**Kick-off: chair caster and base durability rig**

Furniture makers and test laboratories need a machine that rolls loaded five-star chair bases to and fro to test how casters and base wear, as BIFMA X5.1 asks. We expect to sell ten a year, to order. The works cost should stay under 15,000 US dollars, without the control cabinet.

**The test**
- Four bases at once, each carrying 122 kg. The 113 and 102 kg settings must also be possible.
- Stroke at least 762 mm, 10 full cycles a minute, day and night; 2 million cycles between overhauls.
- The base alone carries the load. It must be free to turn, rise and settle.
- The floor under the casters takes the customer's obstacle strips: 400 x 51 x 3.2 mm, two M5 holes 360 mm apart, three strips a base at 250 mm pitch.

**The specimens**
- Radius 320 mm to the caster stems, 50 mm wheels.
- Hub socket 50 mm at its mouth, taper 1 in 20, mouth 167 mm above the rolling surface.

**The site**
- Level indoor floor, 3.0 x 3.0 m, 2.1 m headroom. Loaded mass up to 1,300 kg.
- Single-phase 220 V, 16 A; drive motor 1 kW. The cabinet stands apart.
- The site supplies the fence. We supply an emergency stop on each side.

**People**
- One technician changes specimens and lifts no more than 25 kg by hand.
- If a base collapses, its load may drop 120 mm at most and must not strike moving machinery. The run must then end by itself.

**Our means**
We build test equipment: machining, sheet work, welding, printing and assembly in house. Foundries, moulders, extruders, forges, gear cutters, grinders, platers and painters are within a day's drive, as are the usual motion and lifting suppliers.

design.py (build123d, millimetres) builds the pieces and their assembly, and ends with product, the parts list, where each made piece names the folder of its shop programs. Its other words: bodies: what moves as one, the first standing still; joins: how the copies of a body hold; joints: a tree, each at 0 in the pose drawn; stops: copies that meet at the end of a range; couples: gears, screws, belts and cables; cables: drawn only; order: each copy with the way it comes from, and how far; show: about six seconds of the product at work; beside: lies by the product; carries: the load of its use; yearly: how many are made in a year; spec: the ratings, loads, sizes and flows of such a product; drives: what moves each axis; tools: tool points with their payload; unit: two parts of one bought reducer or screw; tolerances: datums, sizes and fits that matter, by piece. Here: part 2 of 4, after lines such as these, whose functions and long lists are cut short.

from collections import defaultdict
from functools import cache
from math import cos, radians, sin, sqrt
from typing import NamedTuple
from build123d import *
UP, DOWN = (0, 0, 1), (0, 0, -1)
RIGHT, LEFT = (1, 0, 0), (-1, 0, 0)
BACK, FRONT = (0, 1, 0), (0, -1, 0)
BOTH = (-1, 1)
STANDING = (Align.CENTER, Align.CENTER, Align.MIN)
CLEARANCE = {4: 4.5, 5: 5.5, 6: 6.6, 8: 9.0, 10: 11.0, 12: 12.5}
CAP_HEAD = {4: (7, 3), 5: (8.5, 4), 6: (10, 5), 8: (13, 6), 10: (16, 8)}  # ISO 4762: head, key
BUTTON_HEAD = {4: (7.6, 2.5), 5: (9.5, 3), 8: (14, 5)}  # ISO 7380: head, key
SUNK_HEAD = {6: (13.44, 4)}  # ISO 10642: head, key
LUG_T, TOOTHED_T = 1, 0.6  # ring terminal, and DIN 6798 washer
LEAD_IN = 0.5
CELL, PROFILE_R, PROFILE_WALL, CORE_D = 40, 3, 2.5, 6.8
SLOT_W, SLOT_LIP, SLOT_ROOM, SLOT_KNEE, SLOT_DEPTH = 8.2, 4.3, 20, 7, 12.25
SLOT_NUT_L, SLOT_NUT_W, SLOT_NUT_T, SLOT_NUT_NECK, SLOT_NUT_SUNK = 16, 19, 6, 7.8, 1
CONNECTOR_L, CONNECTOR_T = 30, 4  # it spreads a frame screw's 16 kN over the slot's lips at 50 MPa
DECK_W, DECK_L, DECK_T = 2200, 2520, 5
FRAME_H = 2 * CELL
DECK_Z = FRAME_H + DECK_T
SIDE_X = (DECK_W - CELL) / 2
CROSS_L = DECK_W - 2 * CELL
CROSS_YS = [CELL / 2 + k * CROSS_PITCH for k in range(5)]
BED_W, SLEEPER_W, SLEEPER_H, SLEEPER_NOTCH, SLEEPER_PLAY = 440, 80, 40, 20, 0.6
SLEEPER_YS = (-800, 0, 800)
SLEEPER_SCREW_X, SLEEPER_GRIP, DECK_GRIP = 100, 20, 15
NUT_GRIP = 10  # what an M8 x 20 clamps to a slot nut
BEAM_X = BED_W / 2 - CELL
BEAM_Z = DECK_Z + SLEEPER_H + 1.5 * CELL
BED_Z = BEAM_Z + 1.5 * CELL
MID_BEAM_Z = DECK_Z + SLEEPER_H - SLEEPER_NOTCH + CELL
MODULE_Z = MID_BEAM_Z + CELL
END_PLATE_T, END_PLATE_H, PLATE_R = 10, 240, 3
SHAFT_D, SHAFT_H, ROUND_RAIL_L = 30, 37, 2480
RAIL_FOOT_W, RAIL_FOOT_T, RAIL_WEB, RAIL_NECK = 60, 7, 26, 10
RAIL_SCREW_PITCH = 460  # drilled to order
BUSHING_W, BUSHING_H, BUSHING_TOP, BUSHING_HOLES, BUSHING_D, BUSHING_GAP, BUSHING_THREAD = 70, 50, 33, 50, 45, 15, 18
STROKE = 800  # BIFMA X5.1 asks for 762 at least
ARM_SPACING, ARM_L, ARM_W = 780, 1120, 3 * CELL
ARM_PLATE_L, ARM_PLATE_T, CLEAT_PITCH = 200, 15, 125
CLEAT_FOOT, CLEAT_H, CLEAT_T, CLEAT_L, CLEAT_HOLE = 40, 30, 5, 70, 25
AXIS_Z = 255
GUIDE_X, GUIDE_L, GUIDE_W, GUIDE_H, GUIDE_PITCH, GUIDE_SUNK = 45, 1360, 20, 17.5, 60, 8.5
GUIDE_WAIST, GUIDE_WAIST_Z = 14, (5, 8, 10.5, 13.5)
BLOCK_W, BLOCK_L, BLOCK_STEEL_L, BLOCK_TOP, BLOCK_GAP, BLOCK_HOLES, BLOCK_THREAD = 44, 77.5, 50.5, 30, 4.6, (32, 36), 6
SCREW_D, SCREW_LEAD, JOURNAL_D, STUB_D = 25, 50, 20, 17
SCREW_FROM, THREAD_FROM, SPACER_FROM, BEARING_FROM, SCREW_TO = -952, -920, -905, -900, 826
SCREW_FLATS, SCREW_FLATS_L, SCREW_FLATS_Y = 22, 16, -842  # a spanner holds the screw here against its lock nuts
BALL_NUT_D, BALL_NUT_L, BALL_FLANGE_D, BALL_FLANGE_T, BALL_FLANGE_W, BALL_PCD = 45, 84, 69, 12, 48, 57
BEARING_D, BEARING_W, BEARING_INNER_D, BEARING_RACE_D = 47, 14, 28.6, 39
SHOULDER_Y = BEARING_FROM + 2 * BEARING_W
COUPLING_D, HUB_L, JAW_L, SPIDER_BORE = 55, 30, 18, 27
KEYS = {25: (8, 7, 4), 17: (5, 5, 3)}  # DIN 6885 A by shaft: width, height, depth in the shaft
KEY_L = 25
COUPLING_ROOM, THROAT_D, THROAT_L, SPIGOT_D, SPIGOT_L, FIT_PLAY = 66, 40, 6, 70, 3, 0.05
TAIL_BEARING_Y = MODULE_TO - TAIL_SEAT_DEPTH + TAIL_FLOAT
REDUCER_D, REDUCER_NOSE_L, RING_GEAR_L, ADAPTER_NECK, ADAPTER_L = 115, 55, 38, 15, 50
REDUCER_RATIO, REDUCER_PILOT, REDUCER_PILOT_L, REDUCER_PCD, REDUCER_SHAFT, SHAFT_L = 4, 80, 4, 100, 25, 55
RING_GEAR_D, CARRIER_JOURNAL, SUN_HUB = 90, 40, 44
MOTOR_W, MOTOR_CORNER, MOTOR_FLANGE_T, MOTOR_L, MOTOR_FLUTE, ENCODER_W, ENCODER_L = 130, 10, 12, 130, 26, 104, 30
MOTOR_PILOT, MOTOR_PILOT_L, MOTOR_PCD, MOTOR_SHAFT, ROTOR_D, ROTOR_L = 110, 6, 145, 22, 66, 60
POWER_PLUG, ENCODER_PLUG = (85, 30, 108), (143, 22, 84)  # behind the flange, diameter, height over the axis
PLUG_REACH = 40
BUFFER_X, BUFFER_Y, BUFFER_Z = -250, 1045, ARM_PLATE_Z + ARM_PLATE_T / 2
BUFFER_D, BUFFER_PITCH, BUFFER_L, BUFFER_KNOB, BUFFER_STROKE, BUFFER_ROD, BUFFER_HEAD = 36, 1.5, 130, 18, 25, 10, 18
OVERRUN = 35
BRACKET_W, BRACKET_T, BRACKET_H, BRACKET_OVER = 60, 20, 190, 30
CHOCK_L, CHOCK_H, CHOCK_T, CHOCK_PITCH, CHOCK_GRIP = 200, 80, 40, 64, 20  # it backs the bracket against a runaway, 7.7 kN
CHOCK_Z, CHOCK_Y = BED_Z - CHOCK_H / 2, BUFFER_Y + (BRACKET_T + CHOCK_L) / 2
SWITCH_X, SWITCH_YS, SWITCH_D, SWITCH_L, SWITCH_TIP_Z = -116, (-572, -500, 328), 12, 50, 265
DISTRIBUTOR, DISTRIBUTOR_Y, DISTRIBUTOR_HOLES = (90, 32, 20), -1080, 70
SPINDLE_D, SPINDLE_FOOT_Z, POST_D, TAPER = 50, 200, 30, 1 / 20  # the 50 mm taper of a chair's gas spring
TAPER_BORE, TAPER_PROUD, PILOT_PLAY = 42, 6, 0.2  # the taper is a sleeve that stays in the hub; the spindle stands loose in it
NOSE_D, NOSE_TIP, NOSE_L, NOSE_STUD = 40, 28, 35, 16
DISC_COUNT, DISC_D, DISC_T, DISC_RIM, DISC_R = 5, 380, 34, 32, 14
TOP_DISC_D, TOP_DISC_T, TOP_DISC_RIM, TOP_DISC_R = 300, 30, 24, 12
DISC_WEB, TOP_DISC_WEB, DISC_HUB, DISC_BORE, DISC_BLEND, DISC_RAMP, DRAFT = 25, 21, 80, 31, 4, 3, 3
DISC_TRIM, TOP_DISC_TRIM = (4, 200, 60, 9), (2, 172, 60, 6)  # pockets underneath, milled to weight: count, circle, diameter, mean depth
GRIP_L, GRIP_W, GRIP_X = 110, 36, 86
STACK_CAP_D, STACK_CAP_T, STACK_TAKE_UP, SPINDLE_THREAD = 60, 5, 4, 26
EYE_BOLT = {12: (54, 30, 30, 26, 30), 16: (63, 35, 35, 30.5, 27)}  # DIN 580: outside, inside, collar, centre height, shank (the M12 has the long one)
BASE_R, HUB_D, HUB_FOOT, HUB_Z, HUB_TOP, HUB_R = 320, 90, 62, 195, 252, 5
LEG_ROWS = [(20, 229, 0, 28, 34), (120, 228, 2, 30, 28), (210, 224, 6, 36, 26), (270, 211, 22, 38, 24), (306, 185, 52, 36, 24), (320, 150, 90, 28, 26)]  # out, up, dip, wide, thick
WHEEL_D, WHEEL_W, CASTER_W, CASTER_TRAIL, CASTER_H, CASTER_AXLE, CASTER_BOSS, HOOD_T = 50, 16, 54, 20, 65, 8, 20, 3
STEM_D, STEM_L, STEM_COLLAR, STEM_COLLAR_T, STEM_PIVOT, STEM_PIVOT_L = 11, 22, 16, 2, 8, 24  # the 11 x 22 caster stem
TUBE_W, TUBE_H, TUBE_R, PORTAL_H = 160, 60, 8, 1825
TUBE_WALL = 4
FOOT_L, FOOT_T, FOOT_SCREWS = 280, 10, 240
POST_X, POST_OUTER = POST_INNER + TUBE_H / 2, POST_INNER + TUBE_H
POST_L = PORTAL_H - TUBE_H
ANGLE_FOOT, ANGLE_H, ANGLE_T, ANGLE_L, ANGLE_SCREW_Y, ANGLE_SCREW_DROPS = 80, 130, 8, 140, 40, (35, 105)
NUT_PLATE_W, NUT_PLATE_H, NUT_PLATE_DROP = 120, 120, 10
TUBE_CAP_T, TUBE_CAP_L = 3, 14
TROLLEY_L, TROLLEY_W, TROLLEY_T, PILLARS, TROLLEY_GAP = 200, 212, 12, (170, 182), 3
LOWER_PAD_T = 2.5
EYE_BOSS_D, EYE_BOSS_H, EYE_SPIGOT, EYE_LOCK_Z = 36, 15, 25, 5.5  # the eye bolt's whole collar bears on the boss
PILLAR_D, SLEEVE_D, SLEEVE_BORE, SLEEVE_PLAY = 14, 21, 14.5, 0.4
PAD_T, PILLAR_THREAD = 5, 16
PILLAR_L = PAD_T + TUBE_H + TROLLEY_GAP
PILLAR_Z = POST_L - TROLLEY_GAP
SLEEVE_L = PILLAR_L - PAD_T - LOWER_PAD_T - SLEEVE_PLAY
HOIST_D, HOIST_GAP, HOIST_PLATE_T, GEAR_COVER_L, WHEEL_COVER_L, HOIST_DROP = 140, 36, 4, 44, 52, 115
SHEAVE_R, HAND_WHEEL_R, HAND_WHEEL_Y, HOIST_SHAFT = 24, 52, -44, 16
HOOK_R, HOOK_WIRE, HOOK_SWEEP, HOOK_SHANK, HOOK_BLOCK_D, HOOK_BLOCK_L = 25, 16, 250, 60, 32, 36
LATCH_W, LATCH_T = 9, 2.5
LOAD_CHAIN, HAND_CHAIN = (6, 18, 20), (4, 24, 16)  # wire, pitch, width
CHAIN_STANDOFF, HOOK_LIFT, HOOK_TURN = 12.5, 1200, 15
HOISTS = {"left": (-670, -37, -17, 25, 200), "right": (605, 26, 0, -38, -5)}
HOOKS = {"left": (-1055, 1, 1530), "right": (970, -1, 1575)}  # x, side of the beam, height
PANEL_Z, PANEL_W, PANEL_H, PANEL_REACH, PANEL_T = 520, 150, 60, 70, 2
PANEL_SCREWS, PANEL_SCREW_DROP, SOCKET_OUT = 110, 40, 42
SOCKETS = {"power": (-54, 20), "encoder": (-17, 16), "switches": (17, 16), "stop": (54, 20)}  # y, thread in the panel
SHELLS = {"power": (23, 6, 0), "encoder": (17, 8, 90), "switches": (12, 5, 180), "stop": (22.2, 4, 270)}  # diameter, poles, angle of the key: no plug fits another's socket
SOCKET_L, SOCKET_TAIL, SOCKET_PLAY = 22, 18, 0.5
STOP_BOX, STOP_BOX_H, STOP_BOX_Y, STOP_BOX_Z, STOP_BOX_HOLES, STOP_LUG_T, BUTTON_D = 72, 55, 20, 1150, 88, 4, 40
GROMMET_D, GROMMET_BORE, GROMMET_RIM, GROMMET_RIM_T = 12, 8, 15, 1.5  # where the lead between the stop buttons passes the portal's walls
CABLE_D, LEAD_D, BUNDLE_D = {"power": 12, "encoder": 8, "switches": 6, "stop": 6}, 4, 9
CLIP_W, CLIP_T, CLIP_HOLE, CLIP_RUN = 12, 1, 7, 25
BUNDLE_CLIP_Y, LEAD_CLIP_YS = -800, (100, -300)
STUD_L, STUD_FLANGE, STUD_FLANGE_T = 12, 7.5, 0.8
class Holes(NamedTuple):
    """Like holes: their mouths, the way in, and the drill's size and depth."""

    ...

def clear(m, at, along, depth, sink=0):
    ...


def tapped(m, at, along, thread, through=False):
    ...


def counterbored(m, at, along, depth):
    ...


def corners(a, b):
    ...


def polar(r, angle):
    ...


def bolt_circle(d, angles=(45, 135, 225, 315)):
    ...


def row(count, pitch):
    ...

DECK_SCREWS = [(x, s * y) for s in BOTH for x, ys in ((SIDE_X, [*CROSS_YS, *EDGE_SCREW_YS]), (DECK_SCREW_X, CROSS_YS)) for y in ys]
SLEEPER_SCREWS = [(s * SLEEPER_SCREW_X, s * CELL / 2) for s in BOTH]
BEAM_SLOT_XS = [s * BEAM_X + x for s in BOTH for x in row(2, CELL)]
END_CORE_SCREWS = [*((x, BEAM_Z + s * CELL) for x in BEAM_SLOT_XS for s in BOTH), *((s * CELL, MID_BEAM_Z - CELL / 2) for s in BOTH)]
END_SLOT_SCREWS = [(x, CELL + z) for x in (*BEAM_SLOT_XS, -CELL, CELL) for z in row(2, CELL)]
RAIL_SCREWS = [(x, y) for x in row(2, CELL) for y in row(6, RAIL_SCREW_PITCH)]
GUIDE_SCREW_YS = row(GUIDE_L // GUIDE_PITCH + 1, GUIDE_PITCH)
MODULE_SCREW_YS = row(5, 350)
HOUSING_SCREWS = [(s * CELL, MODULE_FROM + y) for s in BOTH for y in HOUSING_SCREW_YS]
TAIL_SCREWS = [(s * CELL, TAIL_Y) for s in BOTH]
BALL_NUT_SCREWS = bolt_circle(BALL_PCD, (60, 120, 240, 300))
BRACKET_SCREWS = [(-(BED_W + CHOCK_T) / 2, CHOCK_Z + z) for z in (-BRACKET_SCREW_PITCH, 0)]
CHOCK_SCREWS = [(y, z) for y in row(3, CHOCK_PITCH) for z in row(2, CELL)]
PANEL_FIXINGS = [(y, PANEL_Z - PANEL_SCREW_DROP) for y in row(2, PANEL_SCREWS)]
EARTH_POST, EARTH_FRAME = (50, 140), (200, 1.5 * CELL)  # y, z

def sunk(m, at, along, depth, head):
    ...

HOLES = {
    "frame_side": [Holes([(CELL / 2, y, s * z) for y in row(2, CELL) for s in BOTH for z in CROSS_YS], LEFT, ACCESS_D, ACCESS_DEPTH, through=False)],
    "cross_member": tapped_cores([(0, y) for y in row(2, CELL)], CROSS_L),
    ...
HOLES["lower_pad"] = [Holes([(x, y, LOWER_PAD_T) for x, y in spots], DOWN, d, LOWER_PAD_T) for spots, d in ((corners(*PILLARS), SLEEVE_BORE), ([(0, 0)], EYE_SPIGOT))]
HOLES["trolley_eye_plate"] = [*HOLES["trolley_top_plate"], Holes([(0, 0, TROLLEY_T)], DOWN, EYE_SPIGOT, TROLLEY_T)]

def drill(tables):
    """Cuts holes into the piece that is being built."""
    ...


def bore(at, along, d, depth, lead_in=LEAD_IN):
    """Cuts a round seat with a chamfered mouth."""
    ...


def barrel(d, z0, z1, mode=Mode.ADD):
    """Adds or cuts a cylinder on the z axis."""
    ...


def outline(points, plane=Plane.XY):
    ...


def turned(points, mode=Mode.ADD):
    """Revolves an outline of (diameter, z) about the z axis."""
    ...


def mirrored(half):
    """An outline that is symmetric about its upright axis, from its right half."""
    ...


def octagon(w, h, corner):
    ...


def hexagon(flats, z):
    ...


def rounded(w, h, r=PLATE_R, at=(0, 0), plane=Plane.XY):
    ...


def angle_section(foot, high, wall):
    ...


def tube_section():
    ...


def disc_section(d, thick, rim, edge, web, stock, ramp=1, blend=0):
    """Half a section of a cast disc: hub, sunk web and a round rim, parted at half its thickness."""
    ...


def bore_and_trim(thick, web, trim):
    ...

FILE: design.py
def make_weight_disc(stock=0):
    """With stock on its hub, the casting."""
    with BuildPart() as disc:
        revolve(disc_section(DISC_D, DISC_T, DISC_RIM, DISC_R, DISC_WEB, stock, ramp=DISC_RAMP), Axis.Z)
        if not stock:
            bore_and_trim(DISC_T, DISC_WEB, DISC_TRIM)
            drill(HOLES["weight_disc"])
    return disc.part


def make_top_disc(stock=0):
    """With stock on its hub, the casting."""
    with BuildPart() as disc:
        revolve(disc_section(TOP_DISC_D, TOP_DISC_T, TOP_DISC_RIM, TOP_DISC_R, TOP_DISC_WEB, stock, blend=DISC_BLEND), Axis.Z)
        with BuildSketch(Plane.XY.offset(TOP_DISC_T / 2)):
            with GridLocations(2 * GRIP_X, 0, 2, 1):
                SlotOverall(GRIP_L, GRIP_W, rotation=90)
        extrude(amount=TOP_DISC_T / 2, both=True, taper=-2 * DRAFT, mode=Mode.SUBTRACT)
        if not stock:
            bore_and_trim(TOP_DISC_T, TOP_DISC_WEB, TOP_DISC_TRIM)
    return disc.part


def make_stack_spacer():
    """It takes the place of a disc that is left off, so that the cap still clamps the stack."""
    with BuildPart() as spacer:
        barrel(DISC_HUB, 0, DISC_T)
        chamfer(spacer.edges().filter_by(GeomType.CIRCLE), 2 * LEAD_IN)
        Hole(DISC_BORE / 2)
    return spacer.part


def make_stack_cap():
    with BuildPart() as cap:
        barrel(STACK_CAP_D, 0, STACK_CAP_T)
        chamfer(cap.edges().sort_by(Axis.Z)[-1], 2 * LEAD_IN)
        Hole(CLEARANCE[12] / 2)
    return cap.part


# ---------------------------------------------------------------- portal and trolleys


def make_left_post():
    with BuildPart() as post:
        extrude(tube_section(), POST_L / 2, both=True)
        drill(HOLES["left_post"])
    return post.part


def make_right_post():
    with BuildPart() as post:
        extrude(tube_section(), POST_L / 2, both=True)
        drill(HOLES["right_post"])
    return post.part


def make_top_beam():
    with BuildPart() as beam:
        extrude(tube_section(), POST_OUTER, both=True)
        drill(HOLES["top_beam"])
    return beam.part


def make_head_angle():
    with BuildPart() as angle:
        extrude(angle_section(ANGLE_FOOT, ANGLE_H, ANGLE_T), ANGLE_L / 2, both=True)
        drill(HOLES["head_angle"])
    return angle.part


def make_nut_plate():
    with BuildPart() as plate:
        extrude(rounded(NUT_PLATE_W, NUT_PLATE_H), FOOT_T)
        drill(HOLES["nut_plate"])
    return plate.part


def make_foot_plate():
    with BuildPart() as plate:
        extrude(rounded(FOOT_L, FRAME_H), FOOT_T)
        drill(HOLES["foot_plate"])
    return plate.part


def make_trolley_top_plate():
    with BuildPart() as plate:
        extrude(rounded(TROLLEY_L, TROLLEY_W), TROLLEY_T)
        drill(HOLES["trolley_top_plate"])
    return plate.part


def make_trolley_eye_plate():
    with BuildPart() as plate:
        extrude(rounded(TROLLEY_L, TROLLEY_W), TROLLEY_T)
        drill(HOLES["trolley_eye_plate"])
    return plate.part


def make_eye_boss():
    with BuildPart() as boss:
        barrel(EYE_BOSS_D, 0, EYE_BOSS_H)
        barrel(EYE_SPIGOT - PILOT_PLAY, 0, EYE_BOSS_H + TROLLEY_T)
        chamfer(boss.edges().sort_by(Axis.Z)[-1], LEAD_IN)
        drill(HOLES["eye_boss"])
    return boss.part


def make_slide_pad():
    with BuildPart() as pad:
        extrude(rounded(TROLLEY_L, TROLLEY_W), PAD_T)
        drill(HOLES["slide_pad"])
    return pad.part


def make_lower_pad():
    with BuildPart() as pad:
        extrude(rounded(TROLLEY_L, TROLLEY_W), LOWER_PAD_T)
        drill(HOLES["lower_pad"])
    return pad.part


def make_pillar():
    with BuildPart() as pillar:
        barrel(PILLAR_D - 2 * FIT_PLAY, 0, PILLAR_L)
        chamfer(pillar.edges().filter_by(GeomType.CIRCLE), LEAD_IN)
        drill(HOLES["pillar"])
    return pillar.part


def make_guide_sleeve():
    with BuildPart() as sleeve:
        barrel(SLEEVE_D, 0, SLEEVE_L)
        Hole(SLEEVE_BORE / 2)
    return sleeve.part


def make_connector_panel():
    with BuildPart() as panel:
        with BuildSketch(Plane.XZ) as section:
            Polygon((0, 0), (0, -PANEL_H), (PANEL_T, -PANEL_H), (PANEL_T, -PANEL_T), (PANEL_REACH, -PANEL_T), (PANEL_REACH, 0), align=None)
            fillet(section.vertices().sort_by_distance((PANEL_T, -PANEL_T))[0], PANEL_T)
            fillet(section.vertices().sort_by_distance((0, 0))[0], 2 * PANEL_T)
        extrude(amount=PANEL_W / 2, both=True)
        drill([clear(4, [(PANEL_T, y, z - PANEL_Z) for y, z in PANEL_FIXINGS], LEFT, PANEL_T)])
        drill([Holes([(SOCKET_OUT, y, 0)], DOWN, m + SOCKET_PLAY, PANEL_T) for y, m in SOCKETS.values()])
    return panel.part


# ---------------------------------------------------------------- bought: fasteners


def shank(m, length):
    return [(m, LEAD_IN - length), (m - 2 * LEAD_IN, -length), (0, -length)]


def make_cap_screw(m, length):
    head, key = CAP_HEAD[m]
    with BuildPart() as screw:
        turned([(0, m), (0.9 * head, m), (head, 0.9 * m), (head, 0), (m, 0), *shank(m, length)])
        extrude(hexagon(key, m), 0.55 * m, dir=DOWN, mode=Mode.SUBTRACT)
    return screw.part


def make_button_screw(m, length):
    head, key = BUTTON_HEAD[m]
    high = 0.55 * m
    with BuildPart() as screw:
        turned([(0, high), (0.5 * head, high), (0.9 * head, 0.4 * high), (head, 0.15 * high), (head, 0), (m, 0), *shank(m, length)])
        extrude(hexagon(key, high), 0.6 * high, dir=DOWN, mode=Mode.SUBTRACT)
    return screw.part


def make_sunk_screw(m, length):
    head, key = SUNK_HEAD[m]
    with BuildPart() as screw:
        turned([(0, 0), (head, 0), (m, (m - head) / 2), *shank(m, length)])
        extrude(hexagon(key, 0), 0.4 * m, dir=DOWN, mode=Mode.SUBTRACT)
    return screw.part


def slot_section(thick):
    """Of what slides in a slot. Its origin lies in the profile's face; the slot runs along x."""
    foot = SLOT_LIP + thick
    half = [(SLOT_NUT_W / 2 + SLOT_KNEE - foot, -foot), (SLOT_NUT_W / 2, -SLOT_KNEE), (SLOT_NUT_W / 2, -SLOT_LIP), (SLOT_NUT_NECK / 2, -SLOT_LIP), (SLOT_NUT_NECK / 2, -SLOT_NUT_SUNK)]
    return outline(mirrored(half), Plane.YZ)


def make_slot_nut(m):
    with BuildPart() as nut:
        extrude(slot_section(SLOT_NUT_T), SLOT_NUT_L / 2, both=True)
        Hole(m / 2)
    return nut.part


def make_connector_plate():
    with BuildPart() as plate:
        extrude(slot_section(CONNECTOR_T), CONNECTOR_L / 2, both=True)
        Hole(CLEARANCE[8] / 2)
    return plate.part


def make_nut(m, flats, high):
    with BuildPart() as nut:
        extrude(hexagon(flats, 0), high, dir=UP)
        Hole(m / 2)
    return nut.part


def make_ring_nut(m, d, high):
    with BuildPart() as nut:
        barrel(d, 0, high)
        Hole(m / 2)
        with PolarLocations(d / 2, 4):
            Box(4, 4, high, align=STANDING, mode=Mode.SUBTRACT)
    return nut.part


def make_ring(bore_d, d, high):
    with BuildPart() as ring:
        barrel(d, 0, high)
        Hole(bore_d / 2)
    return ring.part


def make_toothed_washer(m):
    with BuildPart() as washer:
        barrel(2 * m, 0, TOOTHED_T)
        Hole(m / 2 + 0.2)
        with PolarLocations(m, 10):
            Box(2, 1, TOOTHED_T, align=STANDING, mode=Mode.SUBTRACT)
    return washer.part


def make_dowel(d, length):
    with BuildPart() as dowel:
        barrel(d, 0, length)
        chamfer(dowel.edges().filter_by(GeomType.CIRCLE), d / 10)
    return dowel.part


def key_plan(shaft, plane):
    with BuildSketch(plane) as plan:
        SlotOverall(KEY_L, KEYS[shaft][0])
    return plan.sketch


def key_seat(shaft, z):
    """The floor of a keyway on the +x side of a shaft that lies along z."""
    return Plane((shaft / 2 - KEYS[shaft][2], 0, z), x_dir=UP, z_dir=RIGHT)


def make_key(shaft):
    with BuildPart() as key:
        extrude(key_plan(shaft, key_seat(shaft, 0)), KEYS[shaft][1])
    return key.part


def make_eye_bolt(m):
    """The eye lies in the x-z plane."""
    outside, inside, collar, centre, length = EYE_BOLT[m]
    with BuildPart() as bolt:
        turned([(0, 0.7 * m), (0.7 * collar, 0.7 * m), (collar, 0.35 * m), (collar, 0), (m, 0), *shank(m, length)])
        with BuildPart():
            with Locations((0, 0, centre)):
                Torus((outside + inside) / 4, (outside - inside) / 4, rotation=(90, 0, 0))
            split(bisect_by=Plane.XY.offset(1))
    return bolt.part


# ---------------------------------------------------------------- bought: guides and drive


def make_round_rail():
    support = mirrored([(RAIL_FOOT_W / 2, 0), (RAIL_FOOT_W / 2, RAIL_FOOT_T), (RAIL_WEB / 2, RAIL_FOOT_T), (RAIL_NECK / 2, SHAFT_H / 2), (RAIL_NECK / 2, SHAFT_H)])
    with BuildPart() as rail:
        with BuildSketch(Plane.XZ):
            Polygon(*support, align=None)
            with Locations((0, SHAFT_H)):
                Circle(SHAFT_D / 2)
        extrude(amount=ROUND_RAIL_L / 2, both=True)
        drill([clear(6, [(x, y, RAIL_FOOT_T) for x, y in RAIL_SCREWS], DOWN, RAIL_FOOT_T)])
    return rail.part


BUSHING_TAPS = tapped(8, [(x, y, BUSHING_TOP) for x, y in corners(BUSHING_HOLES, BUSHING_HOLES)], DOWN, BUSHING_THREAD)
BLOCK_TAPS = tapped(5, [(x, y, BLOCK_TOP) for x, y in corners(*BLOCK_HOLES)], DOWN, BLOCK_THREAD)
REDUCER_TAPS = tapped(10, [(x, y, 0) for x, y in bolt_circle(REDUCER_PCD)], DOWN, 18)
ADAPTER_TAPS = tapped(8, [(x, y, 0) for x, y in bolt_circle(MOTOR_PCD)], UP, 20)


def make_bushing_block():
    with BuildPart() as block:
        with BuildSketch(Plane.XZ) as section:
            with Locations((0, BUSHING_TOP - BUSHING_H / 2)):
                Rectangle(BUSHING_W, BUSHING_H)
            chamfer(section.vertices(), 1)
            Circle(BUSHING_D / 2, mode=Mode.SUBTRACT)
        extrude(amount=BUSHING_W / 2, both=True)
        drill([BUSHING_TAPS])
    return block.part


def make_ball_bushing():
    with BuildPart() as bushing:
        with BuildSketch(Plane.XZ):
            Circle(BUSHING_D / 2)
            Circle((SHAFT_D + FIT_PLAY) / 2, mode=Mode.SUBTRACT)
            Rectangle(BUSHING_GAP, BUSHING_H, align=(Align.CENTER, Align.MAX), mode=Mode.SUBTRACT)
        extrude(amount=BUSHING_W / 2 - 1, both=True)
    return bushing.part


def guide_section(play=0.0):
    widths = (GUIDE_W, GUIDE_W, GUIDE_WAIST, GUIDE_WAIST, GUIDE_W, GUIDE_W)
    return outline(mirrored([(w / 2 + play, z) for w, z in zip(widths, (0, *GUIDE_WAIST_Z, GUIDE_H + play))]), Plane.XZ)


def make_profile_rail():
    with BuildPart() as rail:
        extrude(guide_section(), GUIDE_L / 2, both=True)
        drill(sunk(5, [(0, y, GUIDE_H) for y in GUIDE_SCREW_YS], DOWN, GUIDE_H, GUIDE_SUNK))
    return rail.part


def make_guide_block():
    with BuildPart() as block:
        with Locations((0, 0, BLOCK_GAP)):
            Box(BLOCK_W, BLOCK_STEEL_L, BLOCK_TOP - BLOCK_GAP, align=STANDING)
            Box(BLOCK_W - 2, BLOCK_L, BLOCK_TOP - BLOCK_GAP - 1, align=STANDING)  # end caps with wipers
        extrude(guide_section(FIT_PLAY), BLOCK_L, both=True, mode=Mode.SUBTRACT)
        drill([BLOCK_TAPS])
    return block.part


def make_ball_screw():
    with BuildPart() as screw:
        turned([(0, SCREW_FROM), (STUB_D - 1, SCREW_FROM), (STUB_D, SCREW_FROM + LEAD_IN), (STUB_D, THREAD_FROM), (JOURNAL_D, THREAD_FROM),
                (JOURNAL_D, SHOULDER_Y), (SCREW_D, SHOULDER_Y), (SCREW_D, TAIL_BEARING_Y), (JOURNAL_D, TAIL_BEARING_Y),
                (JOURNAL_D, SCREW_TO - LEAD_IN), (JOURNAL_D - 1, SCREW_TO), (0, SCREW_TO)])
        extrude(key_plan(STUB_D, key_seat(STUB_D, SCREW_FROM + HUB_L / 2)), STUB_D, mode=Mode.SUBTRACT)
        with Locations((0, 0, SCREW_FLATS_Y)), GridLocations(0, SCREW_FLATS + SCREW_D, 1, 2):
            Box(SCREW_D, SCREW_D, SCREW_FLATS_L, mode=Mode.SUBTRACT)
    return screw.part


def make_ball_nut():
    with BuildPart() as nut:
        with BuildSketch():
            Circle(BALL_FLANGE_D / 2)
            Rectangle(BALL_FLANGE_W, BALL_FLANGE_D, mode=Mode.INTERSECT)
        extrude(amount=BALL_FLANGE_T)
        barrel(BALL_NUT_D - FIT_PLAY, -BALL_NUT_L, 0)
        Hole(SCREW_D / 2 + FIT_PLAY)
        drill([clear(6, [(x, y, BALL_FLANGE_T) for x, y in BALL_NUT_SCREWS], DOWN, BALL_FLANGE_T)])
    return nut.part


def make_outer_ring():
    """With its balls and seals."""
    inside = BEARING_INNER_D + 2 * FIT_PLAY
    with BuildPart() as ring:
        turned([(inside, 0.3), (BEARING_RACE_D, 0.3), (BEARING_RACE_D, 0), (BEARING_D, 0), (BEARING_D, BEARING_W),
                (BEARING_RACE_D, BEARING_W), (BEARING_RACE_D, BEARING_W - 0.3), (inside, BEARING_W - 0.3)])
    return ring.part


def jaw_plan(count):
    with BuildSketch() as plan:
        with PolarLocations(0, count):
            Polygon(polar(SPIDER_BORE / 2 + 3, -15), polar(COUPLING_D, -15), polar(COUPLING_D, 15), polar(SPIDER_BORE / 2 + 3, 15), align=None)
        Circle(COUPLING_D / 2, mode=Mode.INTERSECT)
    return plan.sketch


def hub_tap(shaft):
    """The set screw's thread, over the key."""
    return tapped(5, [(COUPLING_D / 2, 0, -HUB_L / 2)], LEFT, (COUPLING_D - shaft) / 2, True)


def make_coupling_hub(shaft, jaw_turn):
    wide, high, sunk_in = KEYS[shaft]
    with BuildPart() as hub:
        barrel(COUPLING_D, -HUB_L, 0)
        bore((0, 0, -HUB_L), UP, shaft, HUB_L)
        Box(shaft / 2 + high - sunk_in + 0.3, wide, HUB_L, align=(Align.MIN, Align.CENTER, Align.MAX), mode=Mode.SUBTRACT)
        extrude(jaw_plan(3).rotate(Axis.Z, jaw_turn), JAW_L - 2)
        drill([hub_tap(shaft)])
    return hub.part


def make_spider():
    with BuildPart() as spider:
        barrel(COUPLING_D - 1, 0, JAW_L)
        Hole(SPIDER_BORE / 2)
        extrude(jaw_plan(6), JAW_L, mode=Mode.SUBTRACT)
    return spider.part


def make_set_screw(m, length):
    with BuildPart() as screw:
        turned([(0, 0), (m, 0), *shank(m, length)])
        extrude(hexagon(m / 2, 0), 0.6 * m, dir=DOWN, mode=Mode.SUBTRACT)
    return screw.part


def make_reducer_nose():
    with BuildPart() as nose:
        barrel(REDUCER_D, -REDUCER_NOSE_L, 0)
        chamfer(nose.edges().filter_by(GeomType.CIRCLE), 1)
        barrel(REDUCER_PILOT - FIT_PLAY, 0, REDUCER_PILOT_L)
        barrel(REDUCER_SHAFT + 2 * FIT_PLAY, -REDUCER_NOSE_L, REDUCER_PILOT_L, Mode.SUBTRACT)
        barrel(CARRIER_JOURNAL + 2 * FIT_PLAY, -REDUCER_NOSE_L, -REDUCER_PILOT_L + 0.1, Mode.SUBTRACT)
        drill([REDUCER_TAPS])
    return nose.part


def make_reducer_carrier():
    """The output shaft with its planet carrier."""
    back = -REDUCER_NOSE_L - RING_GEAR_L + 0.1
    with BuildPart() as carrier:
        barrel(RING_GEAR_D - 1, back, -REDUCER_NOSE_L - 1)
        barrel(CARRIER_JOURNAL, -REDUCER_NOSE_L - 1, -REDUCER_PILOT_L)
        barrel(REDUCER_SHAFT, -REDUCER_PILOT_L, SHAFT_L)
        barrel(RING_GEAR_D / (REDUCER_RATIO - 1) + 1, back, -REDUCER_NOSE_L - 7, Mode.SUBTRACT)
        extrude(key_plan(REDUCER_SHAFT, key_seat(REDUCER_SHAFT, SHAFT_L - HUB_L / 2)), REDUCER_SHAFT, mode=Mode.SUBTRACT)
    return carrier.part


def make_reducer_adapter():
    with BuildPart() as adapter:
        extrude(outline(octagon(MOTOR_W, MOTOR_W, MOTOR_CORNER)), ADAPTER_L, dir=UP)
        barrel(REDUCER_D, ADAPTER_L, ADAPTER_L + ADAPTER_NECK)
        barrel(MOTOR_PILOT, 0, MOTOR_PILOT_L + 1, Mode.SUBTRACT)
        barrel(SUN_HUB + 2 * FIT_PLAY, 2 * MOTOR_PILOT_L - 0.1, SHAFT_L + 3.1, Mode.SUBTRACT)
        Hole(RING_GEAR_D / (REDUCER_RATIO - 1) / 2 + 1)
        bore((0, -MOTOR_W / 2, ADAPTER_L / 2), BACK, 12, 2, 0)  # plug over the clamp screw
        drill([ADAPTER_TAPS])
    return adapter.part


def make_reducer_sun():
    """The sun pinion with the hub that clamps the motor's shaft."""
    with BuildPart() as sun:
        barrel(SUN_HUB, 2 * MOTOR_PILOT_L, SHAFT_L + 3)
        barrel(RING_GEAR_D / (REDUCER_RATIO - 1), SHAFT_L + 3, ADAPTER_L + ADAPTER_NECK + RING_GEAR_L - 8)
        barrel(MOTOR_SHAFT, 0, SHAFT_L, Mode.SUBTRACT)
    return sun.part


def make_motor_stator():
    """The housing with its encoder cap and two angled plugs, which stand toward -y."""
    with BuildPart() as motor:
        extrude(outline(octagon(MOTOR_W, MOTOR_W, MOTOR_CORNER)), MOTOR_FLANGE_T, dir=DOWN)
        with BuildSketch(Plane.XY.offset(-MOTOR_FLANGE_T)):
            Rectangle(MOTOR_W - 2, MOTOR_W - 2)
            with GridLocations(MOTOR_W, MOTOR_W, 2, 2):
                RectangleRounded(2 * MOTOR_FLUTE, 2 * MOTOR_FLUTE, MOTOR_FLUTE / 2, mode=Mode.SUBTRACT)
            with PolarLocations(MOTOR_W / 2, 4), GridLocations(0, 2 * MOTOR_FLUTE, 1, 2):
                Rectangle(8, 6, mode=Mode.SUBTRACT)  # cooling grooves
        extrude(amount=MOTOR_FLANGE_T - MOTOR_L)
        extrude(rounded(ENCODER_W, ENCODER_W, MOTOR_FLUTE, plane=Plane.XY.offset(-MOTOR_L)), -ENCODER_L)
        chamfer(motor.edges().group_by(Axis.Z)[0], 3)
        barrel(MOTOR_PILOT - FIT_PLAY, 0, MOTOR_PILOT_L)
        for behind, d, high in (POWER_PLUG, ENCODER_PLUG):
            with Locations(Plane((0, -ENCODER_W / 2, -behind), z_dir=FRONT)):
                Cylinder(d / 2, high + (d - ENCODER_W) / 2, align=STANDING)
            with Locations(Plane((0, -high, -behind), z_dir=LEFT)):
                Cylinder(d / 2 - 2, PLUG_REACH, align=STANDING)
        barrel(MOTOR_SHAFT + 2 * FIT_PLAY, -MOTOR_L - 1, MOTOR_PILOT_L, Mode.SUBTRACT)
        barrel(ROTOR_D + 1, -(MOTOR_L + ROTOR_L) / 2 - 0.1, (ROTOR_L - MOTOR_L) / 2 + 0.1, Mode.SUBTRACT)
        drill([clear(8, [(x, y, 0) for x, y in bolt_circle(MOTOR_PCD)], DOWN, MOTOR_FLANGE_T)])
    return motor.part


def make_motor_rotor():
    with BuildPart() as rotor:
        barrel(MOTOR_SHAFT, -MOTOR_L, SHAFT_L)
        barrel(ROTOR_D, -(MOTOR_L + ROTOR_L) / 2, (ROTOR_L - MOTOR_L) / 2)
    return rotor.part


def make_buffer_body():
    """The rod comes out at z = 0."""
    with BuildPart() as body:
        barrel(BUFFER_D, -BUFFER_L, 0)
        barrel(BUFFER_D - 10, -BUFFER_L - 4, -BUFFER_L)
        barrel(BUFFER_D - 2, -BUFFER_L - BUFFER_KNOB, -BUFFER_L - 4)
        chamfer(body.edges().sort_by(Axis.Z)[0], 2)
        barrel(BUFFER_ROD, -2 * BUFFER_STROKE, 0, Mode.SUBTRACT)
    return body.part


def make_buffer_rod():
    with BuildPart() as rod:
        barrel(BUFFER_D - 2, BUFFER_STROKE, BUFFER_STROKE + BUFFER_HEAD)
        chamfer(rod.edges().filter_by(GeomType.CIRCLE), 2)
        barrel(BUFFER_ROD, -BUFFER_STROKE, BUFFER_STROKE)
    return rod.part


def make_spindle_nose():
    """Its cone also leads the spindle into a sleeve that stands 8 mm aside."""
    with BuildPart() as nose:
        turned([(0, -NOSE_L), (NOSE_TIP, -NOSE_L), (NOSE_D, 0), (0, 0)])
        fillet(nose.edges().sort_by(Axis.Z)[0], 4)
        barrel(10, 0, NOSE_STUD)
    return nose.part


# ---------------------------------------------------------------- bought: electrics


def make_proximity_switch():
    with BuildPart() as switch:
        barrel(SWITCH_D, -SWITCH_L, 0)
        chamfer(switch.edges().filter_by(GeomType.CIRCLE), LEAD_IN)
    return switch.part


def make_distributor():
    length, wide, high = DISTRIBUTOR
    with BuildPart() as box:
        extrude(rounded(length, wide), high)
        drill([clear(6, [(x, 0, high) for x in row(2, DISTRIBUTOR_HOLES)], DOWN, high),
               counterbored(6, [(x, 0, high) for x in row(2, DISTRIBUTOR_HOLES)], DOWN, 5)])
    return box.part


def make_socket(name):
    m, (shell, poles, key_turn) = SOCKETS[name][1], SHELLS[name]
    with BuildPart() as socket:
        extrude(hexagon(m + 6, 0), 4, dir=UP)
        barrel(m, -SOCKET_TAIL, 0)
        barrel(shell, 0, SOCKET_L)
        barrel(shell - 3, SOCKET_L / 2, SOCKET_L, Mode.SUBTRACT)
        with Locations((0, 0, SOCKET_L / 2)):
            with PolarLocations(shell / 2 - 1.5, 1, key_turn):
                Box(2, 2, SOCKET_L / 2, align=STANDING)  # key
            with PolarLocations(shell / 5, poles):
                Cylinder(shell / 24, SOCKET_L / 3, align=STANDING)  # pins
    return socket.part


def make_grommet():
    with BuildPart() as grommet:
        barrel(GROMMET_RIM, 0, GROMMET_RIM_T)
        barrel(GROMMET_D, -2 * TUBE_WALL, 0)
        Hole(GROMMET_BORE / 2)
    return grommet.part


def make_stop_box():
    with BuildPart() as box:
        extrude(rounded(STOP_BOX, STOP_BOX, 6), STOP_BOX_H)
        extrude(rounded(STOP_BOX_HOLES + 16, 20), STOP_LUG_T)
        barrel(22, STOP_BOX_H / 2, STOP_BOX_H, Mode.SUBTRACT)  # the 22 mm mounting hole
        barrel(GROMMET_RIM + 1, 0, STOP_BOX_H / 4, Mode.SUBTRACT)  # rear cable entry
        drill([clear(4, [(x, 0, STOP_LUG_T) for x in row(2, STOP_BOX_HOLES)], DOWN, STOP_LUG_T)])
    return box.part


def make_stop_button():
    with BuildPart() as button:
        barrel(BUTTON_D, STOP_BOX_H + 16, STOP_BOX_H + 30)
        fillet(button.edges().sort_by(Axis.Z)[-1], 8)
        barrel(22, STOP_BOX_H / 2, STOP_BOX_H + 16)
    return button.part


def make_ring_lug(m):
    with BuildPart() as lug:
        barrel(2 * m, 0, LUG_T)
        with Locations((m - 1, 0, 0)):
            Box(4, 5, LUG_T, align=(Align.MIN, Align.CENTER, Align.MIN))
        with Locations((m + 3, 0, 0)):
            Box(8, 6, 6, align=(Align.MIN, Align.CENTER, Align.MIN))
        Hole(m / 2 + 0.2)
    return lug.part


def make_earth_stud():
    with BuildPart() as stud:
        barrel(STUD_FLANGE, 0, STUD_FLANGE_T)
        barrel(6, 0, STUD_L)
        chamfer(stud.edges().sort_by(Axis.Z)[-1], LEAD_IN)
    return stud.part


def make_cable_clip(d):
    """The cable runs along y, and the tab lies toward +x."""
    with BuildPart() as clip:
        with BuildSketch(Plane.XZ):
            Rectangle(d / 2 + CLIP_W, 2 * CLIP_T, align=Align.MIN)
            with Locations((0, d / 2 + CLIP_T)):
                Circle(d / 2 + CLIP_T)
                Circle(d / 2, mode=Mode.SUBTRACT)
        extrude(amount=CLIP_W / 2, both=True)
        drill([clear(4, [(d / 2 + CLIP_HOLE, 0, 2 * CLIP_T)], DOWN, 2 * CLIP_T)])
    return clip.part


def make_tube_cap():
    with BuildPart() as cap:
        extrude(rounded(TUBE_H, TUBE_W, TUBE_R), TUBE_CAP_T)
        extrude(rounded(TUBE_H - 2 * TUBE_WALL, TUBE_W - 2 * TUBE_WALL, TUBE_R - TUBE_WALL), -TUBE_CAP_L)
        extrude(rounded(TUBE_H - 3 * TUBE_WALL, TUBE_W - 3 * TUBE_WALL), -TUBE_CAP_L, mode=Mode.SUBTRACT)
    return cap.part


# ---------------------------------------------------------------- bought: specimens


def make_base_hub():
    with BuildPart() as hub:
        turned([(SPINDLE_D, HUB_TOP), (SPINDLE_D - TAPER * (HUB_TOP - HUB_Z), HUB_Z), (HUB_FOOT, HUB_Z), (HUB_D, HUB_Z + 14), (HUB_D, HUB_TOP)])
        fillet(hub.edges().filter_by(GeomType.CIRCLE).group_by(Axis.Z)[-1].sort_by(SortBy.RADIUS)[-1], HUB_R)
    return hub.part


def make_base_leg():
    with BuildPart() as leg:
        for out, up, dip, wide, thick in LEG_ROWS:
            run, fall = polar(1, dip)
            with BuildSketch(Plane((out, 0, up), x_dir=BACK, z_dir=(run, 0, -fall))):
                RectangleRounded(wide, thick, 0.45 * min(wide, thick))
        loft()
        barrel(HUB_D, HUB_Z, HUB_TOP, Mode.SUBTRACT)
        bore((BASE_R, 0, DECK_Z + CASTER_H), UP, STEM_D, STEM_L, 0)
    return leg.part


def make_caster_stem():
    """Caster pieces stand on z = 0, the stem on the z axis."""
    under = CASTER_H - STEM_COLLAR_T
    with BuildPart() as stem:
        barrel(STEM_D, CASTER_H, CASTER_H + STEM_L)
        barrel(STEM_COLLAR, under, CASTER_H)
        barrel(STEM_PIVOT, under - STEM_PIVOT_L, under)
        barrel(STEM_PIVOT + 2, under - STEM_PIVOT_L, under - STEM_PIVOT_L + 3)
    return stem.part


def make_caster_body():
    top = CASTER_H - STEM_COLLAR_T
    axle = Plane((0, CASTER_TRAIL, WHEEL_D / 2), x_dir=BACK, z_dir=RIGHT)
    with BuildPart() as body:
        with BuildSketch(axle):
            Circle(WHEEL_D / 2 + 1 + HOOD_T)
            Circle(WHEEL_D / 2 + 1, mode=Mode.SUBTRACT)
            Rectangle(2 * WHEEL_D, WHEEL_D, align=(Align.CENTER, Align.MAX), mode=Mode.SUBTRACT)
        extrude(amount=CASTER_W / 2 - 2, both=True)
        with BuildSketch(axle):
            with Locations((0, HOOD_T)):
                Circle(WHEEL_D / 2 - 1)
        extrude(amount=CASTER_W / 2 - WHEEL_W - 0.2, both=True)
        barrel(CASTER_BOSS, WHEEL_D / 2, top)
        barrel(STEM_PIVOT + 0.2, top - STEM_PIVOT_L, top, Mode.SUBTRACT)
        barrel(STEM_PIVOT + 2.2, top - STEM_PIVOT_L, top - STEM_PIVOT_L + 3.2, Mode.SUBTRACT)
        with Locations(axle):
            Cylinder(CASTER_AXLE / 2 + 0.1, CASTER_W, mode=Mode.SUBTRACT)
    return body.part

def make_caster_wheels():
    with BuildPart() as wheels:
        for s in BOTH:
            turned([(d, s * z) for d, z in ((0, CASTER_W / 2 - WHEEL_W), (WHEEL_D, CASTER_W / 2 - WHEEL_W), (WHEEL_D, CASTER_W / 2 - 4), (WHEEL_D - 8, CASTER_W / 2), (0, CASTER_W / 2))])
        Cylinder(CASTER_AXLE / 2, CASTER_W - WHEEL_W)
    return wheels.part


# ---------------------------------------------------------------- bought: hoists; their shaft lies along z, the top hook toward +y

HOIST_SIDE = HOIST_GAP / 2 + HOIST_PLATE_T


def make_hoist_frame():
    with BuildPart() as frame:
        for s in BOTH:
            barrel(HOIST_D, s * HOIST_GAP / 2, s * HOIST_SIDE)
        with Locations((0, HOIST_DROP - HOOK_SHANK)):
            Box(28, 20, HOIST_GAP)  # the top hook's crosshead
        with Locations((0, HOOK_SHANK - HOIST_DROP)):
            Cylinder(6, HOIST_GAP)  # stay
        bore((0, HOIST_DROP - HOOK_SHANK, 0), BACK, HOOK_WIRE - 2, HOOK_SHANK, 0)
        Hole(HOIST_SHAFT / 2 + FIT_PLAY)
    return frame.part


def make_hoist_cover(length, opening=0):
    with BuildPart() as cover:
        barrel(HOIST_D, 0, length)
        fillet(cover.edges().sort_by(Axis.Z)[-1], 12)
        offset(amount=-2, openings=cover.faces().sort_by(Axis.Z)[0])
        if opening:
            with Locations(*[(0, s * HAND_WHEEL_R, -HAND_WHEEL_Y - HOIST_SIDE) for s in BOTH]):  # a guide for each strand
                Box(HOIST_D, opening, opening, align=(Align.MIN, Align.CENTER, Align.CENTER), mode=Mode.SUBTRACT)
    return cover.part


def make_hoist_wheels():
    with BuildPart() as wheels:
        barrel(HOIST_SHAFT, HAND_WHEEL_Y, HOIST_SIDE + GEAR_COVER_L / 2)
        for r, z, half, (_, _, wide) in ((SHEAVE_R, 0, HOIST_GAP / 2 - 0.1, LOAD_CHAIN), (HAND_WHEEL_R, HAND_WHEEL_Y, 14, HAND_CHAIN)):
            barrel(2 * r - wide - 4, z - half, z + half)
            for s in BOTH:
                barrel(2 * r + 6, z + s * (half - 3), z + s * half)
    return wheels.part


def make_hook(block=False):
    """Its bow lies in the x-z plane round the origin, its shank toward -z."""
    with BuildPart() as hook:
        with BuildSketch(Plane.YZ.rotated((0, -20, 0))):
            with Locations((0, -HOOK_R)):
                Circle(HOOK_WIRE / 2)
        revolve(axis=Axis.Y, revolution_arc=HOOK_SWEEP + 20)
        barrel(HOOK_WIRE - 2, -HOOK_SHANK, -HOOK_R)
        if block:
            foot = -HOOK_SHANK + HOOK_BLOCK_L / 2
            turned([(0, foot), (HOOK_BLOCK_D - 8, foot), (HOOK_BLOCK_D, foot - 6), (HOOK_BLOCK_D, -HOOK_SHANK - 6), (HOOK_WIRE, foot - HOOK_BLOCK_L), (0, foot - HOOK_BLOCK_L)])
    return hook.part


def make_hook_latch():
    tip_x, tip_z = polar(HOOK_R, 270 - HOOK_SWEEP)
    root_x, root_z = HOOK_WIRE / 2 - 1, -HOOK_R - HOOK_WIRE + 2
    with BuildPart() as latch:
        extrude(outline([(root_x, root_z), (root_x + 3 * LATCH_T, root_z), (tip_x + LATCH_T, tip_z), (tip_x, tip_z),
                         (root_x + 2 * LATCH_T, root_z + LATCH_T), (root_x, root_z + LATCH_T)], Plane.XZ), LATCH_W / 2, both=True)
    return latch.part


@cache
def make_link(wire, pitch, wide):
    with BuildPart() as link:
        with BuildSketch(mode=Mode.PRIVATE) as line:
            SlotOverall(pitch + wire, wide - wire)
        path = line.sketch.wire()
        with BuildSketch(Plane(path @ 0, z_dir=path % 0)):
            RegularPolygon(wire / 2, 8)
        sweep(path=path)
    return link.part


def link_places(way, pitch):
    """Where the links of a chain lie along a way, each turned a quarter from the last."""
    fine = [a + (b - a) * (k / n) for a, b in zip(way, way[1:]) for n in [int((b - a).length * 5) + 1] for k in range(n)]
    joints = [fine[0]]
    for point in fine:
        if (point - joints[-1]).length >= pitch - 0.4:
            joints.append(point)
    if (way[-1] - joints[-1]).length > pitch / 3:
        joints.append(way[-1])
    places, side = [], Vector(1, 0.2, 0)
    for k, (a, b) in enumerate(zip(joints, joints[1:])):
        along = (b - a).normalized()
        side = (side - along * side.dot(along)).normalized()
        places.append(Plane((a + b) / 2, x_dir=along, z_dir=side if k % 2 else along.cross(side)).location)
    return places


def make_chain(way, size):
    return Compound([place * make_link(*size) for place in link_places(way, size[1])])


def eye_place(side):
    x, turn = HOISTS[side][:2]
    return Pos(x, 0, PILLAR_Z - TROLLEY_T - EYE_BOSS_H) * Rot(0, 0, turn)


def top_hook_place(side):
    outside, inside, _, centre, _ = EYE_BOLT[16]
    _, _, in_eye, in_hook, _ = HOISTS[side]
    bearing = eye_place(side) * Pos(0, 0, -centre) * Rot(in_eye, 0, 0) * Pos(0, 0, -(outside + inside) / 4)
    return bearing * Rot(0, in_hook, 0) * Pos(0, 0, (outside - inside) / 4 + HOOK_WIRE / 2 - HOOK_R)


def hoist_place(side):
    return top_hook_place(side) * Pos(0, 0, -HOIST_DROP) * Plane((0, 0, 0), x_dir=LEFT, z_dir=BACK).location


def chain_mouth(side):
    """The hoist's frame, turned so that its chains leave toward +x."""
    return hoist_place(side) * Rot(0, 0, 180 - HOISTS[side][4])


def round_wheel(side, r, z):
    """A chain's way into the hoist, half round a wheel and out again; the upper strand first."""
    reach, s = sqrt((HOIST_D / 2 + 22) ** 2 - r**2), 1 if side == "left" else -1
    flat = [(reach, r), *(polar(r, a) for a in range(90, 271, 15)), (reach, -r)]
    return [(chain_mouth(side) * Pos(x, s * y, z)).position for x, y in flat]


CHAIN_Y = TUBE_W / 2 + CHAIN_STANDOFF


def over_beam(s, xs, heap=0):
    """A chain's way up one side of the beam, across and down the other; xs: where it passes the four edges."""
    bend = [polar(TUBE_R + CHAIN_STANDOFF, a) for a in range(0, 91, 15)]
    shoulder = [(TUBE_W / 2 - TUBE_R + y, PORTAL_H - TUBE_R + heap + z) for y, z in bend]
    low = POST_L - CHAIN_STANDOFF
    return [Vector(xs[0], s * CHAIN_Y, low), *(Vector(xs[1], s * y, z) for y, z in shoulder),
            *(Vector(xs[2], -s * y, z) for y, z in reversed(shoulder)), Vector(xs[3], -s * CHAIN_Y, low)]


def bight(x0, x1, y, bottom, high):
    """The bottom of a hanging loop."""
    return [Vector((x0 + x1) / 2 + (x0 - x1) / 2 * c, y, bottom + high * (1 - s)) for c, s in (polar(1, a) for a in range(0, 181, 15))]


def hook_top(side):
    x, s, z = HOOKS[side]
    return Vector(x, s * CHAIN_Y, z + HOOK_SHANK + HOOK_BLOCK_L / 2)


FALL = Vector(0, 0, LOAD_CHAIN[0] + 1)
# The chains are stowed over the beam, clear of the moving stacks.
LEFT_LOAD_WAY = [hook_top("left") + FALL, *over_beam(1, (-1055, -1055, -990, -968)), Vector(-885, 22, 1680), *round_wheel("left", SHEAVE_R, 0),
                 *over_beam(1, (-975, -995, -960, -935)), *bight(-940, -1130, -CHAIN_Y - 12, 1495, 210), *over_beam(-1, (-1135, -1135, -1150, -1150))]
LEFT_HAND_WAY = [*round_wheel("left", HAND_WHEEL_R, HAND_WHEEL_Y), Vector(-950, -45, 1635), *over_beam(-1, (-1025, -1050, -1120, -1125)), *bight(-1125, -1101, CHAIN_Y, 890, 30),
                 *over_beam(1, (-1101, -1092, -1022, -998)), Vector(-925, -52, 1670), round_wheel("left", HAND_WHEEL_R, HAND_WHEEL_Y)[0]]
RIGHT_LOAD_WAY = [hook_top("right") + FALL, *over_beam(-1, (970, 958, 912, 902)), *round_wheel("right", SHEAVE_R, 0)[::-1],
                  *over_beam(1, (868, 882, 932, 944)), *bight(950, 990, 32 - CHAIN_Y, 1455, 170), *over_beam(-1, (996, 984, 940, 940))[:-4]]
RIGHT_HAND_WAY = [*round_wheel("right", HAND_WHEEL_R, HAND_WHEEL_Y), *over_beam(1, (935, 974, 1040, 1046)), *bight(1046, 1022, -CHAIN_Y, 1120, 30),
                  *over_beam(-1, (1022, 1014, 845, 830), LOAD_CHAIN[2]), round_wheel("right", HAND_WHEEL_R, HAND_WHEEL_Y)[0]]

# ---------------------------------------------------------------- places, in the order of assembly

PLACES, BODIES, JOINS, ORDER = defaultdict(list), defaultdict(list, frame=[]), [], []


def seat(at, z=UP, x=None):
    return Plane(at, x_dir=x or (BACK if z[0] else RIGHT), z_dir=z).location


def copies(piece, places, body="frame"):
    """Sets copies of a piece on a body, and gives their names."""
    names = [f"{piece}-{len(PLACES[piece]) + k + 1}" for k in range(len(places))]
    PLACES[piece] += places
    BODIES[body] += names
    return names


def put(names, way=UP, travel=60, **how):
    ORDER.append({"put": names, **(how or {"from": list(way), "travel": travel})})
    return names


def fit(piece, places, way=UP, travel=60, body="frame"):
    return put(copies(piece, places, body), way, travel)


def screw_size(name):
    return name.partition(",")[0].split()[-1]


def drive_in(piece, points, way=UP, body="frame"):
    """Screws whose heads bear at these points."""
    return fit(piece, [seat(p, way) for p in points], way, int(screw_size(piece).partition("x")[2]) + 5, body)


def slide_in(m, spots, way, end, body="frame"):
    """Slot nuts under (point, face), slid in from the profile's end, which lies at `end` along `way`."""
    travel = max(end - Vector(p).dot(Vector(way)) for p, _ in spots) + SLOT_NUT_L
    return fit(f"Slot nut M{m}", [seat(p, face, way) for p, face in spots], way, travel, body)


def aside(name, first, way=UP, travel=100, **how):
    """The steps from `first` on are built on the bench, and put on as one."""
    steps = [{"put": ORDER[first]["put"]}, *ORDER[first + 1:]]
    ORDER[first:] = [{"group": name, "steps": steps}]
    put([f"@{name}"], way, travel, **how)


def join(these, those, how):
    JOINS.extend([a, b, how] for a in these for b in those)


def on_axis(y, z=BACK, x=RIGHT):
    return seat((0, y, AXIS_Z), z, x)


def build_deck():
    cores = [(s * y, CELL + z) for s in BOTH for y in CROSS_YS for z in row(2, CELL)]
    spots = [(s * x, s * y) for s in BOTH for x, y in DECK_SCREWS]
    for s in BOTH:
        way = (s, 0, 0)
        fit("Frame side", [seat((s * SIDE_X, 0, CELL), BACK, way)], way)
        slide_in(6, [((x, y, FRAME_H), UP) for x, y in spots if x == s * SIDE_X], BACK, DECK_L / 2)
        if s < 0:
            for e in BOTH:
                fit("Cross member", [seat((0, e * y, CELL), RIGHT) for y in CROSS_YS], RIGHT)
            slide_in(6, [((x, y, FRAME_H), UP) for x, y in spots if abs(x) < SIDE_X], RIGHT, CROSS_L / 2)
            slide_in(8, [((x, e * DECK_L / 2, z), (0, e, 0)) for e in BOTH for x, z in END_SLOT_SCREWS], RIGHT, CROSS_L / 2)
        else:
            slide_in(6, [((DECK_W / 2, *EARTH_FRAME), RIGHT)], BACK, DECK_L / 2)
        slide_in(8, [((s * DECK_W / 2, y, CELL + z), way) for y, z in corners(FOOT_SCREWS, CELL)], FRONT, DECK_L / 2)
        fit("Connector plate", [seat((s * CROSS_L / 2, y, z), (-s, 0, 0), BACK) for y, z in cores], BACK, DECK_L)
        fit("Cap screw M8x30, thread lock", [seat((s * (CROSS_L / 2 + SLOT_LIP + CONNECTOR_T), y, z), way) for y, z in cores], way)
    fit("Deck panel", [seat((0, 0, FRAME_H), UP, (s, 0, 0)) for s in BOTH])
    drive_in("Countersunk screw M6x16", [(x, y, DECK_Z) for x, y in spots])


RAIL_SPOTS = [(s * BEAM_X + x, y) for s in BOTH for x, y in RAIL_SCREWS]
RAIL_TACKS = [(x, y) for x, y in RAIL_SPOTS if abs(y) == 1.5 * RAIL_SCREW_PITCH]


def build_bed():
    first, inner = len(ORDER), CELL - BEAM_X
    fit("Sleeper", [Pos(0, y, DECK_Z) for y in SLEEPER_YS])
    fit("Bed beam", [*(seat((s * BEAM_X, 0, BEAM_Z), BACK) for s in BOTH), seat((0, 0, MID_BEAM_Z), BACK, UP)])
    outer, middle = ([(x, y) for x in xs for y in SLEEPER_YS] for xs in (BEAM_SLOT_XS, (-CELL, CELL)))
    slide_in(8, [*(((x, y, DECK_Z + SLEEPER_H), DOWN) for x, y in outer), *(((x, y, MID_BEAM_Z - CELL), DOWN) for x, y in middle)], BACK, DECK_L / 2)
    drive_in("Cap screw M8x30", [(x, y, DECK_Z + SLEEPER_H - SLEEPER_GRIP) for x, y in outer], DOWN)
    drive_in("Cap screw M8x20, thread lock", [(x, y, MID_BEAM_Z - CELL - NUT_GRIP) for x, y in middle], DOWN)
    aside("bed", first)
    drive_in("Cap screw M5x20", [(x, at + y, DECK_Z + DECK_GRIP) for at in SLEEPER_YS for x, y in SLEEPER_SCREWS])

    switch_spots = [(at + y, BEAM_Z + CELL) for at in SWITCH_YS for y in row(2, CELL)]
    box_spots = [(DISTRIBUTOR_Y + y, BEAM_Z) for y in row(2, DISTRIBUTOR_HOLES)]
    buffer_spots = [(s * CHOCK_Y + y, CHOCK_Z + z) for s in BOTH for y, z in CHOCK_SCREWS]
    module_spots = [*((0, y) for y in MODULE_SCREW_YS), *HOUSING_SCREWS, *TAIL_SCREWS]
    slide_in(6, [*(((x, y, BED_Z), UP) for x, y in RAIL_SPOTS), *(((inner, y, z), RIGHT) for y, z in box_spots)], FRONT, DECK_L / 2)
    slide_in(8, [*(((x, y, MODULE_Z), UP) for x, y in module_spots), *(((inner, y, z), RIGHT) for y, z in switch_spots),
                 *(((-BED_W / 2, y, z), LEFT) for y, z in buffer_spots)], FRONT, DECK_L / 2)
    slide_in(4, [((inner, y, BEAM_Z), RIGHT) for y in (BUNDLE_CLIP_Y, *LEAD_CLIP_YS)], BACK, DECK_L / 2)
    for s in BOTH:
        way, face = (0, s, 0), s * (DECK_L / 2 + END_PLATE_T)
        fit("End plate", [seat((0, s * DECK_L / 2, 0), way, (-s, 0, 0))], way)
        drive_in("Button screw M8x30", [(x, face, z) for x, z in END_CORE_SCREWS], way)
        drive_in("Button screw M8x20", [(x, face, z) for x, z in END_SLOT_SCREWS], way)

    fit("Switch bracket", [seat((inner, y, BED_Z), BACK) for y in SWITCH_YS], RIGHT)
    drive_in("Button screw M8x16, thread lock", [(inner + CLEAT_T, y, z) for y, z in switch_spots], RIGHT)
    fit("Proximity switch", [Pos(SWITCH_X, y, SWITCH_TIP_Z) for y in SWITCH_YS])
    fit("Switch nut", [seat((SWITCH_X, y, BED_Z - CLEAT_T), DOWN) for y in SWITCH_YS], DOWN, 30)
    fit("Switch nut", [Pos(SWITCH_X, y, BED_Z) for y in SWITCH_YS])
    fit("Switch distributor", [seat((inner, DISTRIBUTOR_Y, BEAM_Z), RIGHT)], UP, 100)
    drive_in("Cap screw M6x25", [(inner + DISTRIBUTOR[2] - 5, y, z) for y, z in box_spots], RIGHT)
    for d, ys in ((BUNDLE_D, [BUNDLE_CLIP_Y]), (LEAD_D, LEAD_CLIP_YS)):
        fit(f"Cable clip {d}", [seat((inner, y, BEAM_Z - d / 2 - CLIP_HOLE), RIGHT, UP) for y in ys], RIGHT, 30)
        drive_in("Button screw M4x8, nylon patch", [(inner + 2 * CLIP_T, y, BEAM_Z) for y in ys], RIGHT)

    fit("Round rail", [Pos(s * BEAM_X, 0, BED_Z) for s in BOTH])
    drive_in("Cap screw M6x16", [(x, y, BED_Z + RAIL_FOOT_T) for x, y in RAIL_TACKS])  # finger tight until the carriage is on
    fit("Buffer chock", [seat((-BED_W / 2, s * CHOCK_Y, CHOCK_Z), LEFT, FRONT) for s in BOTH], LEFT)
    drive_in("Cap screw M8x30", [(-BED_W / 2 - CHOCK_GRIP, y, z) for y, z in buffer_spots], LEFT)
    for s in BOTH:
        inward, reach = (0, -s, 0), (STROKE + ARM_SPACING + ARM_PLATE_L) / 2 + OVERRUN
        mouth = seat((BUFFER_X, s * (reach + BUFFER_STROKE + BUFFER_HEAD), BUFFER_Z), inward)
        fit("Buffer bracket", [seat((BUFFER_X, s * BUFFER_Y + BRACKET_T / 2, BUFFER_Z), FRONT)], LEFT)
        drive_in("Cap screw M10x35", [(x, s * (BUFFER_Y - BRACKET_T / 2), z) for x, z in BRACKET_SCREWS], inward)
        put(copies("Buffer body", [mouth]) + copies("Buffer rod", [mouth]), inward, BUFFER_L)
        fit("Buffer nut", [seat((BUFFER_X, s * (BUFFER_Y - BRACKET_T / 2), BUFFER_Z), inward)], inward, BUFFER_L)


def bearing(name, y, way):
    return put(copies(f"{name} outer ring", [on_axis(y)]) + copies(f"{name} inner ring", [on_axis(y)], "ball screw"), way, 90)
